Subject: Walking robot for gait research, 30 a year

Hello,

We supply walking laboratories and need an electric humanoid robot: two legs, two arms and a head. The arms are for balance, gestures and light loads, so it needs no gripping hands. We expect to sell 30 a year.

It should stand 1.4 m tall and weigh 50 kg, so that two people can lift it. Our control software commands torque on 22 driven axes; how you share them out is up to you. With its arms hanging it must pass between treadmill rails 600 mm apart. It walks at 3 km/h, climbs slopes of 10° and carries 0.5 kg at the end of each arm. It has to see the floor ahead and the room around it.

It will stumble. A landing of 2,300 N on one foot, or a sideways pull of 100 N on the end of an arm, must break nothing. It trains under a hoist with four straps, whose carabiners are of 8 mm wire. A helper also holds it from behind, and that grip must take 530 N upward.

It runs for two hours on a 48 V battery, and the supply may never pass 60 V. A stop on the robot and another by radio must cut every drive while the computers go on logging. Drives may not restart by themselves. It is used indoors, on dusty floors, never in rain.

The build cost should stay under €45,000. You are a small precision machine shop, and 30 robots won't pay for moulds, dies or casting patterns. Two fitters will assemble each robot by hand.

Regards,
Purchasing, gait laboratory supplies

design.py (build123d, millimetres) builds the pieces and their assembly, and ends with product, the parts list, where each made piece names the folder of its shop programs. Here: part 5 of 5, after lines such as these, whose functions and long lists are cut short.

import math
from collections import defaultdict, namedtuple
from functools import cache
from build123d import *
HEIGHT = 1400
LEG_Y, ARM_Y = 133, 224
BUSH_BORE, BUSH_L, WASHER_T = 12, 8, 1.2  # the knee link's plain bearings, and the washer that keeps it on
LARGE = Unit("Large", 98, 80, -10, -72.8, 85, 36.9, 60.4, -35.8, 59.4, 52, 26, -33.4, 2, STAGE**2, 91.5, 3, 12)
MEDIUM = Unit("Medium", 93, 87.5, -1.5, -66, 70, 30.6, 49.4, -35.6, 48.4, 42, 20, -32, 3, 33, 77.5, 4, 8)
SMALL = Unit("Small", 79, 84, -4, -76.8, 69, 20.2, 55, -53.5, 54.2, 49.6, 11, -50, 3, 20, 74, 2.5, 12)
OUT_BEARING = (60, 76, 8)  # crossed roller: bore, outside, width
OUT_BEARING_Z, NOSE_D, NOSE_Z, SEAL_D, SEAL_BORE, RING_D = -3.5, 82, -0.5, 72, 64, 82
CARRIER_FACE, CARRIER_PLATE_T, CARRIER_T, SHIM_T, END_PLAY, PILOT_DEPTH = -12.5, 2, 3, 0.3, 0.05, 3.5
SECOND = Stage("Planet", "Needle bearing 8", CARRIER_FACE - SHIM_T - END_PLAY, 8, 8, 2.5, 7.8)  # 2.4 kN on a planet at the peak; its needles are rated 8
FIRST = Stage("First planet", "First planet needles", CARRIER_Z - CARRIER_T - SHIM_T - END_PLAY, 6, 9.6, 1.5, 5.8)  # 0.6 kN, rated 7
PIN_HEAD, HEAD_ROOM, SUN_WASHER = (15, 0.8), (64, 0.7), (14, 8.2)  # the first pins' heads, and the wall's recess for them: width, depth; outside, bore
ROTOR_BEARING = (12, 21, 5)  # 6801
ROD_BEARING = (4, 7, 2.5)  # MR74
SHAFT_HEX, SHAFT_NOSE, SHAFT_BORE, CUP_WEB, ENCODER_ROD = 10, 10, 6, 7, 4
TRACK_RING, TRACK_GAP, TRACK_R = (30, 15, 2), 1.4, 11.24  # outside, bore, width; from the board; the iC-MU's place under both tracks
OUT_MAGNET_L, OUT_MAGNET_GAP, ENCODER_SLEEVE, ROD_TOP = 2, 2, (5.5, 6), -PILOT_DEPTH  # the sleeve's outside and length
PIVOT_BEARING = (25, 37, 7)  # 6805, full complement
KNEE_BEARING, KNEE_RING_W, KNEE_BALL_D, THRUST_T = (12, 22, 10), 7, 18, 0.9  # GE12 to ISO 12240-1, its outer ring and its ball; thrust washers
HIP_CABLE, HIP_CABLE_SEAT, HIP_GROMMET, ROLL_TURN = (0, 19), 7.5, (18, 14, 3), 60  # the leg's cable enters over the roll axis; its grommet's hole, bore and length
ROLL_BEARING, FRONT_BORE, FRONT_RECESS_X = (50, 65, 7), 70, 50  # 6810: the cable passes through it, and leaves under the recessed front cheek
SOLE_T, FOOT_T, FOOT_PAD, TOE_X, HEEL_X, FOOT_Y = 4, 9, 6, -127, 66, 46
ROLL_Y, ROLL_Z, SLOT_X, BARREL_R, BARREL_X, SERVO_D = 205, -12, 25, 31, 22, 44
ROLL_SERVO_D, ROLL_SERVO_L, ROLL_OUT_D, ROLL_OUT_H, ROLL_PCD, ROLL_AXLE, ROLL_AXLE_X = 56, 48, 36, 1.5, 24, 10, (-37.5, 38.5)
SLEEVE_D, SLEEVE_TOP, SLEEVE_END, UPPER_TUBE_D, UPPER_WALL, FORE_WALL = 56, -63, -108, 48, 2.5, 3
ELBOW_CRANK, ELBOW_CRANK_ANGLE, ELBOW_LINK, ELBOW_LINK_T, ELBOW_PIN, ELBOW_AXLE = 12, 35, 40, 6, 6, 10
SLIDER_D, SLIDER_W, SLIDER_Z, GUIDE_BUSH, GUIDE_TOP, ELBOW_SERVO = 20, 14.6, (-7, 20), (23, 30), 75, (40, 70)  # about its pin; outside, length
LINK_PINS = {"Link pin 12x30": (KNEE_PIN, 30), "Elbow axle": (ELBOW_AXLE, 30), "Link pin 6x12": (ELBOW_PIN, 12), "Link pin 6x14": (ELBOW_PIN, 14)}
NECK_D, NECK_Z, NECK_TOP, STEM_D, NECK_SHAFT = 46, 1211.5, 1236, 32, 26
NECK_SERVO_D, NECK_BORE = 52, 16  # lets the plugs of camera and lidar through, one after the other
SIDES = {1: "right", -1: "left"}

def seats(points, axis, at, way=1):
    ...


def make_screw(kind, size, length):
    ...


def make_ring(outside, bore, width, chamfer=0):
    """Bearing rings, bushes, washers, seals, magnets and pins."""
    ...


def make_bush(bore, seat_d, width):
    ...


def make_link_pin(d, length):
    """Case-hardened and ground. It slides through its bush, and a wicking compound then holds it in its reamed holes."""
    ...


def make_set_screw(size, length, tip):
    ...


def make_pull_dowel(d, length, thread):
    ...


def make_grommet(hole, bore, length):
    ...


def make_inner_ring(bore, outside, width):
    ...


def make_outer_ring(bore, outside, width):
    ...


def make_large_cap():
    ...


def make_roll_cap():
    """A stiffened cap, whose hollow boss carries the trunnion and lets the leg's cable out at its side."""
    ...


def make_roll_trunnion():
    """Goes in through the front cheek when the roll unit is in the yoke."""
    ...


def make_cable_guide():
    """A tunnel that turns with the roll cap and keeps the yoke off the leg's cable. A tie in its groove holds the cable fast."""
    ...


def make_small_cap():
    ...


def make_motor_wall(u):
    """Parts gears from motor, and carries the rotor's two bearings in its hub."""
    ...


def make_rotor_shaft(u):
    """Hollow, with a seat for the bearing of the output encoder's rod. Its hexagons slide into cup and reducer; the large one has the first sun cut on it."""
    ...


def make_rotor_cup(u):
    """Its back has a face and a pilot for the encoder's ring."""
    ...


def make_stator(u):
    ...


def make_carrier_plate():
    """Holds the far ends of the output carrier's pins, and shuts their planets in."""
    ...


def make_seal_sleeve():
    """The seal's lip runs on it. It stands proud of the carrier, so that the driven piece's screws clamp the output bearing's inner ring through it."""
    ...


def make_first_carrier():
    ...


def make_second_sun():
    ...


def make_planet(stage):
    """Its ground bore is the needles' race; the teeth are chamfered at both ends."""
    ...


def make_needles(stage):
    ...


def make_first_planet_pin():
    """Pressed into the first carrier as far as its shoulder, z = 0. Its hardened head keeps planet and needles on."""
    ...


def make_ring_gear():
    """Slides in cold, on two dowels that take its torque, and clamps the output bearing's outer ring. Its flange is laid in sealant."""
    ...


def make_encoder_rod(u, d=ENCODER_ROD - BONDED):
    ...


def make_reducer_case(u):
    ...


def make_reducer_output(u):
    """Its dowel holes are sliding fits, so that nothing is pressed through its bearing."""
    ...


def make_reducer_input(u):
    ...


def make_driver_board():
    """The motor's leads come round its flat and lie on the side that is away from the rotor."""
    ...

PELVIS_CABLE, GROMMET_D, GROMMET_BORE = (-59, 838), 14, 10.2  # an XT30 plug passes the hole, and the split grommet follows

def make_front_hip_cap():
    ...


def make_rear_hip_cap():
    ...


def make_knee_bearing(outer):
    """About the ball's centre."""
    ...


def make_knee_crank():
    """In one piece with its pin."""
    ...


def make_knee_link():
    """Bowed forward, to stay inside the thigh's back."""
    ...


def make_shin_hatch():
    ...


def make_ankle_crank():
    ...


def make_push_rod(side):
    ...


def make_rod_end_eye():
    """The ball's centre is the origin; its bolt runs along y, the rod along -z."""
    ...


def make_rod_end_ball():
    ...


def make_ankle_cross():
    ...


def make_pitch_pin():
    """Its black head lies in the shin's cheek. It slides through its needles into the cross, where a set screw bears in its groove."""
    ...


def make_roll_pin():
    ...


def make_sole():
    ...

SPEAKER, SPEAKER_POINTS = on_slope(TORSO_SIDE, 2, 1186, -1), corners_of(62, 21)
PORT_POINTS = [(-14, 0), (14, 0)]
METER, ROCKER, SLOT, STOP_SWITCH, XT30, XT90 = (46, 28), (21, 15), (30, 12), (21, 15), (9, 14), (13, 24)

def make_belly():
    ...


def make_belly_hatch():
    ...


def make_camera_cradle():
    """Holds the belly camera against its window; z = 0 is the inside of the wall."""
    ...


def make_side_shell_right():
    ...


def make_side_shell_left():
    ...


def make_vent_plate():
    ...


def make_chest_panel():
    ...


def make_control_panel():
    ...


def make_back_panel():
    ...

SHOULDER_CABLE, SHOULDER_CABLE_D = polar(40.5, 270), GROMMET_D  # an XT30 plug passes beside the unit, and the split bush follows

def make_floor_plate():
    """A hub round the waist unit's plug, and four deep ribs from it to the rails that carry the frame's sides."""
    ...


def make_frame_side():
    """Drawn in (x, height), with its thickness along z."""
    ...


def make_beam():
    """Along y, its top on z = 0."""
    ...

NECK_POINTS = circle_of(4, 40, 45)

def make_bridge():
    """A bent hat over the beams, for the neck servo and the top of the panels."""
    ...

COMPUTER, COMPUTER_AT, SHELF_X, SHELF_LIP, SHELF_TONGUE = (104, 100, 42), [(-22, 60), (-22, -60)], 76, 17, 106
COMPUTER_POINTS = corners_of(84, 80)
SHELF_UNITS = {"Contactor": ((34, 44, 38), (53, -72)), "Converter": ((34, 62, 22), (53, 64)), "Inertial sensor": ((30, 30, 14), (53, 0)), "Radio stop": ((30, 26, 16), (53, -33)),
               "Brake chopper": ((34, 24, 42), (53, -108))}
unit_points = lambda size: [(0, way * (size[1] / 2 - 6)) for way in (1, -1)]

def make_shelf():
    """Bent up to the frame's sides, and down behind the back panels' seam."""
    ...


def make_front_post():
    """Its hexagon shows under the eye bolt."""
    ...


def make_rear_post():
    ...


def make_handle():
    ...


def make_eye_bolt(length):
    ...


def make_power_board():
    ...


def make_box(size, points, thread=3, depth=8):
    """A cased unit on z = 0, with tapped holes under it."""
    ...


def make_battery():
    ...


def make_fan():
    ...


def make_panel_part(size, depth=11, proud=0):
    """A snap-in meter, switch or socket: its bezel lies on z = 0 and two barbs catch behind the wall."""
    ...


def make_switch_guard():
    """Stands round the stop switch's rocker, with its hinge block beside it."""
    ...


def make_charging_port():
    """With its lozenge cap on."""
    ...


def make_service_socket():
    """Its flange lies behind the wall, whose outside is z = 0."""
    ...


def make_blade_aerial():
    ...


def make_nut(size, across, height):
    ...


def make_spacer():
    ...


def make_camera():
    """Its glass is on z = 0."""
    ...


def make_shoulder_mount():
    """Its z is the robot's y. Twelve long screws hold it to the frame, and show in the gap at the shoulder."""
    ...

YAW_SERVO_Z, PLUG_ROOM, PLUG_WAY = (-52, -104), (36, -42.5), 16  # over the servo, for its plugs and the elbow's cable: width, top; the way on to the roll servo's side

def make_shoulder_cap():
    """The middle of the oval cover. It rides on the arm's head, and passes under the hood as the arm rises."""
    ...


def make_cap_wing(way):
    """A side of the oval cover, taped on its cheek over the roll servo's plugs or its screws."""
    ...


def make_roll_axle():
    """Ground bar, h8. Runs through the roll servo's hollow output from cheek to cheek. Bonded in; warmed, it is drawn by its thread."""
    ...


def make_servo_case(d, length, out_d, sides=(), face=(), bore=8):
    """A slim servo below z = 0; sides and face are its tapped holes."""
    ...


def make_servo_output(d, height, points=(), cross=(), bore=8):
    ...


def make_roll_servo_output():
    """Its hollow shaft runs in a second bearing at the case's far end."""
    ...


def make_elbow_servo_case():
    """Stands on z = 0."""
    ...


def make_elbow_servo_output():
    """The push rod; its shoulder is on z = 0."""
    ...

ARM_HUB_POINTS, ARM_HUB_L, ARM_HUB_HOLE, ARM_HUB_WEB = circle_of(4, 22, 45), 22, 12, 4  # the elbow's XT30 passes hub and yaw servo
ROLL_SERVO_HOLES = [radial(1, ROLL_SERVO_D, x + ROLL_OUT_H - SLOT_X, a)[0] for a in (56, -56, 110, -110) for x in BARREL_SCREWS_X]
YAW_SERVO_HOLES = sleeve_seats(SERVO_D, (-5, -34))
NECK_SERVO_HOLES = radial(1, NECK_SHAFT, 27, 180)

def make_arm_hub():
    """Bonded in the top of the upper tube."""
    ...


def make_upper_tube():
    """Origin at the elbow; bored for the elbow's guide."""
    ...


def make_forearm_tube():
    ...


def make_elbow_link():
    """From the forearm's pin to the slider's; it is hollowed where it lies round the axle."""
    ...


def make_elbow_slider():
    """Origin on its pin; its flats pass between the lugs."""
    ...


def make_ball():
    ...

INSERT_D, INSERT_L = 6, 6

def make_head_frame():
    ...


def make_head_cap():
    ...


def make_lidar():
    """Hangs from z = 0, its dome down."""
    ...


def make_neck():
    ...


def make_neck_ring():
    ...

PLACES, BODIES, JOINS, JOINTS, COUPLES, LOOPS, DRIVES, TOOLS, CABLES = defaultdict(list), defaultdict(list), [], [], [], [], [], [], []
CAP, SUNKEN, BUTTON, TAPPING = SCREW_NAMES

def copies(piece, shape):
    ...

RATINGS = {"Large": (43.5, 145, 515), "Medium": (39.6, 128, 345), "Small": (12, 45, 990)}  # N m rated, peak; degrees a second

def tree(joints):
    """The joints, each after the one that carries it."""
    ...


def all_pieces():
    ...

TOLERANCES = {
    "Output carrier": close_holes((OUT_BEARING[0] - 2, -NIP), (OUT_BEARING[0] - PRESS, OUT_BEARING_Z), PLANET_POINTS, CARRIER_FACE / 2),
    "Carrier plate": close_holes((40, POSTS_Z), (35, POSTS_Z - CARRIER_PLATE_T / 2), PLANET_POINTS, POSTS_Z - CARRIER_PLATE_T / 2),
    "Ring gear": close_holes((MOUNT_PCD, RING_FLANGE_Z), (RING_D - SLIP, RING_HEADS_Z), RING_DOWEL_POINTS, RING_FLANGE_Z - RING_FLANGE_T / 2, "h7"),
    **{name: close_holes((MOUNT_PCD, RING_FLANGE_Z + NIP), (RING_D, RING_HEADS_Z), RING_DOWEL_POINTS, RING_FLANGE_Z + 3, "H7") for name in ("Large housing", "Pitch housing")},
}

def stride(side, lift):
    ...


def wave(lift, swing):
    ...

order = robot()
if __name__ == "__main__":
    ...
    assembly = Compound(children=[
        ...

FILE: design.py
        *copies("Front hip cap", make_front_hip_cap()),  # Front hip cap
        *copies("Rear hip cap", make_rear_hip_cap()),  # Rear hip cap
        *copies("Large cap", make_large_cap()),  # Large cap
        *copies("Roll cap", make_roll_cap()),  # Roll cap
        *copies("Small cap", make_small_cap()),  # Small cap
        *copies("Upper tube", make_upper_tube()),  # Upper tube
        *copies("Forearm tube", make_forearm_tube()),  # Forearm tube
        *copies("Floor plate", make_floor_plate()),  # Floor plate
        *copies("Frame side", make_frame_side()),  # Frame side
        *copies("Beam", make_beam()),  # Beam
        *copies("Front post", make_front_post()),  # Front post

        *copies("Rear post", make_rear_post()),  # Rear post
        *copies("Handle", make_handle()),  # Handle
        *copies("Arm hub", make_arm_hub()),  # Arm hub
        *copies("Neck", make_neck()),  # Neck
        *copies("Neck ring", make_neck_ring()),  # Neck ring
        *copies("Shoulder mount", make_shoulder_mount()),  # Shoulder mount
        *copies("Bridge", make_bridge()),  # Bridge
        *copies("Shelf", make_shelf()),  # Shelf
        *copies("Shin hatch", make_shin_hatch()),  # Shin hatch
        *copies("Large motor wall", make_motor_wall(LARGE)),  # Large motor wall
        *copies("Large rotor cup", make_rotor_cup(LARGE)),  # Large rotor cup
        *copies("Large rotor shaft", make_rotor_shaft(LARGE)),  # Large rotor shaft
        *copies("Large encoder rod", make_encoder_rod(LARGE)),  # Large encoder rod
        *copies("Large stator", make_stator(LARGE)),  # Large stator
        *copies("Large rotor", make_ring(LARGE.rotor_d, LARGE.rotor_bore, LARGE.rotor_l)),  # Large rotor
        *copies("Medium motor wall", make_motor_wall(MEDIUM)),  # Medium motor wall
        *copies("Medium rotor cup", make_rotor_cup(MEDIUM)),  # Medium rotor cup
        *copies("Medium rotor shaft", make_rotor_shaft(MEDIUM)),  # Medium rotor shaft
        *copies("Medium encoder rod", make_encoder_rod(MEDIUM)),  # Medium encoder rod
        *copies("Medium stator", make_stator(MEDIUM)),  # Medium stator
        *copies("Medium rotor", make_ring(MEDIUM.rotor_d, MEDIUM.rotor_bore, MEDIUM.rotor_l)),  # Medium rotor
        *copies("Medium reducer case", make_reducer_case(MEDIUM)),  # Medium reducer case
        *copies("Medium reducer output", make_reducer_output(MEDIUM)),  # Medium reducer output
        *copies("Medium reducer input", make_reducer_input(MEDIUM)),  # Medium reducer input
        *copies("Small motor wall", make_motor_wall(SMALL)),  # Small motor wall
        *copies("Small rotor cup", make_rotor_cup(SMALL)),  # Small rotor cup
        *copies("Small rotor shaft", make_rotor_shaft(SMALL)),  # Small rotor shaft
        *copies("Small encoder rod", make_encoder_rod(SMALL)),  # Small encoder rod
        *copies("Small stator", make_stator(SMALL)),  # Small stator
        *copies("Small rotor", make_ring(SMALL.rotor_d, SMALL.rotor_bore, SMALL.rotor_l)),  # Small rotor
        *copies("Small reducer case", make_reducer_case(SMALL)),  # Small reducer case
        *copies("Small reducer output", make_reducer_output(SMALL)),  # Small reducer output
        *copies("Small reducer input", make_reducer_input(SMALL)),  # Small reducer input
        *copies("First carrier", make_first_carrier()),  # First carrier
        *copies("Carrier plate", make_carrier_plate()),  # Carrier plate
        *copies("Ring gear", make_ring_gear()),  # Ring gear
        *copies("Knee crank", make_knee_crank()),  # Knee crank
        *copies("Seal sleeve", make_seal_sleeve()),  # Seal sleeve
        *copies("Roll axle", make_roll_axle()),  # Roll axle
        *copies("Elbow slider", make_elbow_slider()),  # Elbow slider
        *copies("Elbow link", make_elbow_link()),  # Elbow link
        *copies("Ankle cross", make_ankle_cross()),  # Ankle cross
        *copies("Knee link", make_knee_link()),  # Knee link
        *copies("Roll trunnion", make_roll_trunnion()),  # Roll trunnion
        *copies("Pitch pin", make_pitch_pin()),  # Pitch pin
        *copies("Ankle crank", make_ankle_crank()),  # Ankle crank
        *copies("Planet", make_planet(SECOND)),  # Planet
        *copies("First planet", make_planet(FIRST)),  # First planet
        *copies("First planet pin", make_first_planet_pin()),  # First planet pin
        *copies("Second sun", make_second_sun()),  # Second sun
        *copies("Roll pin", make_roll_pin()),  # Roll pin
        *copies("Outer push rod", make_push_rod(1)),  # Outer push rod
        *copies("Inner push rod", make_push_rod(-1)),  # Inner push rod
        *copies("Sole", make_sole()),  # Sole
        *copies("Belly", make_belly()),  # Belly
        *copies("Belly hatch", make_belly_hatch()),  # Belly hatch
        *copies("Side shell right", make_side_shell_right()),  # Side shell right
        *copies("Side shell left", make_side_shell_left()),  # Side shell left
        *copies("Chest panel", make_chest_panel()),  # Chest panel
        *copies("Control panel", make_control_panel()),  # Control panel
        *copies("Back panel", make_back_panel()),  # Back panel
        *copies("Camera cradle", make_camera_cradle()),  # Camera cradle
        *copies("Cable guide", make_cable_guide()),  # Cable guide
        *copies("Vent plate", make_vent_plate()),  # Vent plate
        *copies("Ball", make_ball()),  # Ball
        *copies("Shoulder cap", make_shoulder_cap()),  # Shoulder cap
        *copies("Cap wing right", make_cap_wing(1)),  # Cap wing right
        *copies("Cap wing left", make_cap_wing(-1)),  # Cap wing left
        *copies("Head cap", make_head_cap()),  # Head cap
        *copies("Head frame", make_head_frame()),  # Head frame
        *copies("Driver board", make_driver_board()),  # Driver board
        *copies("Upright driver board", make_driver_board()),  # Upright driver board
        *copies("Power board", make_power_board()),  # Power board
        *copies("Output bearing inner ring", make_inner_ring(*OUT_BEARING)),  # Output bearing inner ring
        *copies("Output bearing outer ring", make_outer_ring(*OUT_BEARING)),  # Output bearing outer ring
        *copies("Rotor bearing inner ring", make_inner_ring(*ROTOR_BEARING)),  # Rotor bearing inner ring
        *copies("Rotor bearing outer ring", make_outer_ring(*ROTOR_BEARING)),  # Rotor bearing outer ring
        *copies("Rod bearing inner ring", make_inner_ring(*ROD_BEARING)),  # Rod bearing inner ring
        *copies("Rod bearing outer ring", make_outer_ring(*ROD_BEARING)),  # Rod bearing outer ring
        *copies("Pivot bearing inner ring", make_inner_ring(*PIVOT_BEARING)),  # Pivot bearing inner ring
        *copies("Pivot bearing outer ring", make_outer_ring(*PIVOT_BEARING)),  # Pivot bearing outer ring
        *copies("Roll bearing inner ring", make_inner_ring(*ROLL_BEARING)),  # Roll bearing inner ring
        *copies("Roll bearing outer ring", make_outer_ring(*ROLL_BEARING)),  # Roll bearing outer ring
        *copies("Knee bearing inner ring", make_knee_bearing(outer=False)),  # Knee bearing inner ring
        *copies("Knee bearing outer ring", make_knee_bearing(outer=True)),  # Knee bearing outer ring
        *copies("Shaft seal", make_ring(SEAL_D, SEAL_BORE, 3)),  # Shaft seal
        *copies("Needle bearing 8", make_needles(SECOND)),  # Needle bearing 8
        *copies("First planet needles", make_needles(FIRST)),  # First planet needles
        *copies("Needle bearing 10", make_ring(14, 10.03, 10, 0.3)),  # Needle bearing 10
        *copies("Needle bearing 12", make_ring(16, 12.03, 10, 0.3)),  # Needle bearing 12
        *copies("Planet pin 8x20", make_ring(8, 0, 20, 0.4)),  # Planet pin 8x20
        *copies("Link pin 12x30", make_link_pin(*LINK_PINS["Link pin 12x30"])),  # Link pin 12x30
        *copies("Elbow axle", make_link_pin(*LINK_PINS["Elbow axle"])),  # Elbow axle
        *copies("Link pin 6x12", make_link_pin(*LINK_PINS["Link pin 6x12"])),  # Link pin 6x12
        *copies("Link pin 6x14", make_link_pin(*LINK_PINS["Link pin 6x14"])),  # Link pin 6x14
        *copies("Dowel 5x12", make_ring(5, 0, 12, 0.5)),  # Dowel 5x12
        *copies("Dowel 5x16", make_pull_dowel(5, 16, 3)),  # Dowel 5x16
        *copies("Pull dowel 4x12", make_pull_dowel(4, 12, 2.5)),  # Pull dowel 4x12
        *copies("Dowel 4x12", make_ring(4, 0, 12, 0.4)),  # Dowel 4x12
        *copies("Dowel 4x8", make_ring(4, 0, 8, 0.4)),  # Dowel 4x8
        *copies("Set screw", make_set_screw(5, 6, 3.8)),  # Set screw
        *copies("Bush", make_bush(BUSH_BORE, BUSH_BORE + 2, BUSH_L)),  # Bush
        *copies("Bush 6", make_bush(ELBOW_PIN, ELBOW_PIN + 2, ELBOW_LINK_T)),  # Bush 6
        *copies("Bush 10", make_bush(ELBOW_AXLE, ELBOW_AXLE + 2, BUSH_L)),  # Bush 10
        *copies("Bush 20", make_bush(SLIDER_D, *GUIDE_BUSH)),  # Bush 20
        *copies("Thrust washer 8", make_ring(*SUN_WASHER, THRUST_T)),  # Thrust washer 8
        *copies("Thrust washer 10", make_ring(20, 10.2, THRUST_T)),  # Thrust washer 10
        *copies("Thrust washer 12", make_ring(20, 12.2, THRUST_T)),  # Thrust washer 12
        *copies("Planet washer 8", make_ring(16, 8.05, SHIM_T)),  # Planet washer 8
        *copies("Planet washer 10", make_ring(16, 10.05, SHIM_T)),  # Planet washer 10
        *copies("Wide washer", make_ring(15, 5.3, WASHER_T)),  # Wide washer
        *copies("Rotor encoder magnet", make_ring(*TRACK_RING)),  # Rotor encoder magnet
        *copies("Output encoder magnet", make_ring(ENCODER_ROD, 0, OUT_MAGNET_L)),  # Output encoder magnet
        *copies("Rod end eye", make_rod_end_eye()),  # Rod end eye
        *copies("Rod end ball", make_rod_end_ball()),  # Rod end ball
        *copies("Roll servo case", make_servo_case(ROLL_SERVO_D, ROLL_SERVO_L, ROLL_OUT_D, ROLL_SERVO_HOLES, bore=ROLL_AXLE + 4.1)),  # Roll servo case
        *copies("Roll servo output", make_roll_servo_output()),  # Roll servo output
        *copies("Yaw servo case", make_servo_case(SERVO_D, YAW_SERVO_Z[0] - YAW_SERVO_Z[1], 30, YAW_SERVO_HOLES, bore=ARM_HUB_HOLE)),  # Yaw servo case
        *copies("Yaw servo output", make_servo_output(30, 2, ARM_HUB_POINTS, bore=ARM_HUB_HOLE)),  # Yaw servo output
        *copies("Elbow servo case", make_elbow_servo_case()),  # Elbow servo case
        *copies("Elbow servo output", make_elbow_servo_output()),  # Elbow servo output
        *copies("Neck servo case", make_servo_case(NECK_SERVO_D, 46, NECK_SHAFT, face=seats(NECK_POINTS, "z", 0), bore=NECK_BORE)),  # Neck servo case
        *copies("Neck servo output", make_servo_output(NECK_SHAFT, 32, cross=NECK_SERVO_HOLES, bore=NECK_BORE)),  # Neck servo output
        *copies("Battery", make_battery()),  # Battery
        *copies("Computer", make_box(COMPUTER, COMPUTER_POINTS)),  # Computer
        *copies("Contactor", make_box(SHELF_UNITS["Contactor"][0], unit_points(SHELF_UNITS["Contactor"][0]))),  # Contactor
        *copies("Converter", make_box(SHELF_UNITS["Converter"][0], unit_points(SHELF_UNITS["Converter"][0]))),  # Converter
        *copies("Inertial sensor", make_box(SHELF_UNITS["Inertial sensor"][0], unit_points(SHELF_UNITS["Inertial sensor"][0]))),  # Inertial sensor
        *copies("Radio stop", make_box(SHELF_UNITS["Radio stop"][0], unit_points(SHELF_UNITS["Radio stop"][0]))),  # Radio stop
        *copies("Brake chopper", make_box(SHELF_UNITS["Brake chopper"][0], unit_points(SHELF_UNITS["Brake chopper"][0]))),  # Brake chopper
        *copies("Fan", make_fan()),  # Fan
        *copies("Loudspeaker", make_box((70, 28, 7), SPEAKER_POINTS)),  # Loudspeaker
        *copies("Data socket", make_box((36, 9, 9), PORT_POINTS)),  # Data socket
        *copies("Meter", make_panel_part(METER)),  # Meter
        *copies("Display", make_panel_part(SLOT)),  # Display
        *copies("Stop switch", make_panel_part(STOP_SWITCH, proud=4)),  # Stop switch
        *copies("Switch guard", make_switch_guard()),  # Switch guard
        *copies("Main switch", make_panel_part(SLOT, proud=3)),  # Main switch
        *copies("Rocker switch", make_panel_part(ROCKER, proud=3)),  # Rocker switch
        *copies("Start switch", make_panel_part(ROCKER, proud=3)),  # Start switch
        *copies("Service socket", make_service_socket()),  # Service socket
        *copies("Charging port", make_charging_port()),  # Charging port
        *copies("Blade aerial", make_blade_aerial()),  # Blade aerial
        *copies("Aerial nut", make_nut(6, 10, 3.2)),  # Aerial nut
        *copies("Spacer", make_spacer()),  # Spacer
        *copies("Eye bolt M8x50", make_eye_bolt(50)),  # Eye bolt M8x50
        *copies("Eye bolt M8x70", make_eye_bolt(70)),  # Eye bolt M8x70
        *copies("Depth camera", make_camera()),  # Depth camera
        *copies("Lidar", make_lidar()),  # Lidar
        *copies("Small grommet", make_grommet(ARM_HUB_HOLE, 5, ARM_HUB_WEB)),  # Small grommet
        *copies("Grommet", make_grommet(GROMMET_D, GROMMET_BORE, 8)),  # Grommet
        *copies("Hip grommet", make_grommet(*HIP_GROMMET)),  # Hip grommet
        *copies("Cable bush", make_ring(SHOULDER_CABLE_D + 0.2, GROMMET_BORE, 6, 0.4)),  # Cable bush
        *copies("Threaded insert", make_ring(INSERT_D, 4, INSERT_L, 0.3)),  # Threaded insert
        *copies("Button screw M2.5x6", make_screw(BUTTON, 2.5, 6)),  # Button screw M2.5x6
        *copies("Button screw M3x6", make_screw(BUTTON, 3, 6)),  # Button screw M3x6
        *copies("Button screw M3x8", make_screw(BUTTON, 3, 8)),  # Button screw M3x8
        *copies("Button screw M3x10", make_screw(BUTTON, 3, 10)),  # Button screw M3x10
        *copies("Button screw M4x12", make_screw(BUTTON, 4, 12)),  # Button screw M4x12
        *copies("Button screw M5x8", make_screw(BUTTON, 5, 8)),  # Button screw M5x8
        *copies("Button screw M5x10", make_screw(BUTTON, 5, 10)),  # Button screw M5x10
        *copies("Button screw M5x12", make_screw(BUTTON, 5, 12)),  # Button screw M5x12
        *copies("Button screw M5x18", make_screw(BUTTON, 5, 18)),  # Button screw M5x18
        *copies("Button screw M5x20", make_screw(BUTTON, 5, 20)),  # Button screw M5x20
        *copies("Button screw M6x20", make_screw(BUTTON, 6, 20)),  # Button screw M6x20
        *copies("Cap screw M2x5", make_screw(CAP, 2, 5)),  # Cap screw M2x5
        *copies("Cap screw M2.5x6", make_screw(CAP, 2.5, 6)),  # Cap screw M2.5x6
        *copies("Cap screw M2.5x8", make_screw(CAP, 2.5, 8)),  # Cap screw M2.5x8
        *copies("Cap screw M3x6", make_screw(CAP, 3, 6)),  # Cap screw M3x6
        *copies("Cap screw M3x8", make_screw(CAP, 3, 8)),  # Cap screw M3x8
        *copies("Cap screw M3x10", make_screw(CAP, 3, 10)),  # Cap screw M3x10
        *copies("Cap screw M3x12", make_screw(CAP, 3, 12)),  # Cap screw M3x12
        *copies("Cap screw M3x16", make_screw(CAP, 3, 16)),  # Cap screw M3x16
        *copies("Cap screw M4x10", make_screw(CAP, 4, 10)),  # Cap screw M4x10
        *copies("Cap screw M4x12", make_screw(CAP, 4, 12)),  # Cap screw M4x12
        *copies("Cap screw M4x16", make_screw(CAP, 4, 16)),  # Cap screw M4x16
        *copies("Cap screw M4x30", make_screw(CAP, 4, 30)),  # Cap screw M4x30
        *copies("Cap screw M4x40", make_screw(CAP, 4, 40)),  # Cap screw M4x40
        *copies("Cap screw M5x14", make_screw(CAP, 5, 14)),  # Cap screw M5x14
        *copies("Cap screw M5x16", make_screw(CAP, 5, 16)),  # Cap screw M5x16
        *copies("Sunk screw M3x8", make_screw(SUNKEN, 3, 8)),  # Sunk screw M3x8
        *copies("Sunk screw M3x10", make_screw(SUNKEN, 3, 10)),  # Sunk screw M3x10
        *copies("Sunk screw M3x25", make_screw(SUNKEN, 3, 25)),  # Sunk screw M3x25
        *copies("Sunk screw M4x8", make_screw(SUNKEN, 4, 8)),  # Sunk screw M4x8
        *copies("Sunk screw M4x10", make_screw(SUNKEN, 4, 10)),  # Sunk screw M4x10
        *copies("Sunk screw M4x12", make_screw(SUNKEN, 4, 12)),  # Sunk screw M4x12
        *copies("Sunk screw M4x14", make_screw(SUNKEN, 4, 14)),  # Sunk screw M4x14
        *copies("Sunk screw M4x16", make_screw(SUNKEN, 4, 16)),  # Sunk screw M4x16
        *copies("Sunk screw M4x35", make_screw(SUNKEN, 4, 35)),  # Sunk screw M4x35
        *copies("Sunk screw M5x10", make_screw(SUNKEN, 5, 10)),  # Sunk screw M5x10
        *copies("Sunk screw M5x14", make_screw(SUNKEN, 5, 14)),  # Sunk screw M5x14
        *copies("Tapping screw 2.9x9.5", make_screw(TAPPING, 2.9, 9.5)),  # Tapping screw 2.9x9.5
        *copies("Tapping screw 2.9x13", make_screw(TAPPING, 2.9, 13)),  # Tapping screw 2.9x13
    ])
    product = {
        "name": "Full-size bipedal humanoid robot",
        "yearly": 30,
        "pieces": all_pieces(),
        "bodies": dict(BODIES),
        "joins": JOINS,
        "joints": tree(JOINTS),
        "loops": LOOPS,
        "couples": COUPLES,
        "drives": DRIVES,
        "tools": TOOLS,
        "tolerances": TOLERANCES,
        "balances": True,
        # 48 V, 80 A peak: battery (own protection and 60 A fuse) -> contactor -> power board -> sixteen fused branches, none of which gets thinner on its way.
        #   2.5 mm2: each hip pitch, hip roll and knee, 25 A; each pair of ankle units, 30 A. 1.5 mm2, 15 A: each hip yaw, each shoulder pitch, waist.
        #   0.75 mm2: each arm (roll -> yaw -> elbow), 7.5 A; neck, 5 A. A leg's four branches and its bus share one 10 mm sleeve as far as the hip.
        #   Each of the 15 units has a driver board (three half bridges, 30 A peak) that reads both its encoders; the 7 servos have their own. No brakes.
        #   On the drives' side of the contactor a brake chopper (30 A fuse) holds the bus to 57 V, and takes the 300 J of a collapse.
        # 12 V, 10 A: battery's second output (5 A fuse) -> main switch -> converter -> power board -> computers; behind a 3 A fuse fans, lidar and panel.
        #   The contactor's coil hangs on it through a 1 A fuse, both poles of the stop switch, the radio stop and its own auxiliary contact: any of them cuts all drives,
        #   and only the start switch brings them back. The computers stay on, and see a stop, or a welded contactor, through its mirror contact.
        #   Both battery gauges hang on the main switch's 48 V side, so they show the charge before the drives are started.
        # Control: the right computer runs the motion. It has all four CAN buses (each leg; right arm and neck; left arm and waist), the inertial sensor, the keys and
        #   the mirror contact, and closes the balance loop alone. The left one sees and plans; a gigabit Ethernet lead joins the two.
        # Each cable is a sleeved bundle of thin-walled cores with supply, return and bus, and ends in keyed plugs (XT30, JST GH); plugs and ties are left out
        # 5 V, 3 A: the computers' USB -> both cameras, inertial sensor, loudspeaker, data sockets.
        "cables": CABLES,
        "order": order,
        "show": [{"move": stride(side, lift), "seconds": 0.8} for side in SIDES for lift in (1, 0)] + [{"move": wave(*beat), "seconds": 0.8} for beat in ((1, 1), (1, -1), (1, 1), (0, 0))],
        "spec": {"size": [None, 2 * ARM_Y + SLEEVE_D, HEIGHT], "grams": 50000, "volts": 48, "run_hours": 2, "loads": [
            {"on": "Foot-1", "newtons": 2300, "way": [0, 0, 1], "at": [0, LEG_Y, SOLE_T]},  # a landing, 4.6 times its weight
            {"on": "Ball-1", "newtons": 100, "way": [0, 1, 0]},
            {"on": "Handle-1", "newtons": 530, "way": [0, 0, 1]},
            *({"joint": f"right {name}", "newton_metres": RATINGS["Large"][1]} for name in ("hip pitch", "hip roll", "knee")),
        ]},
    }
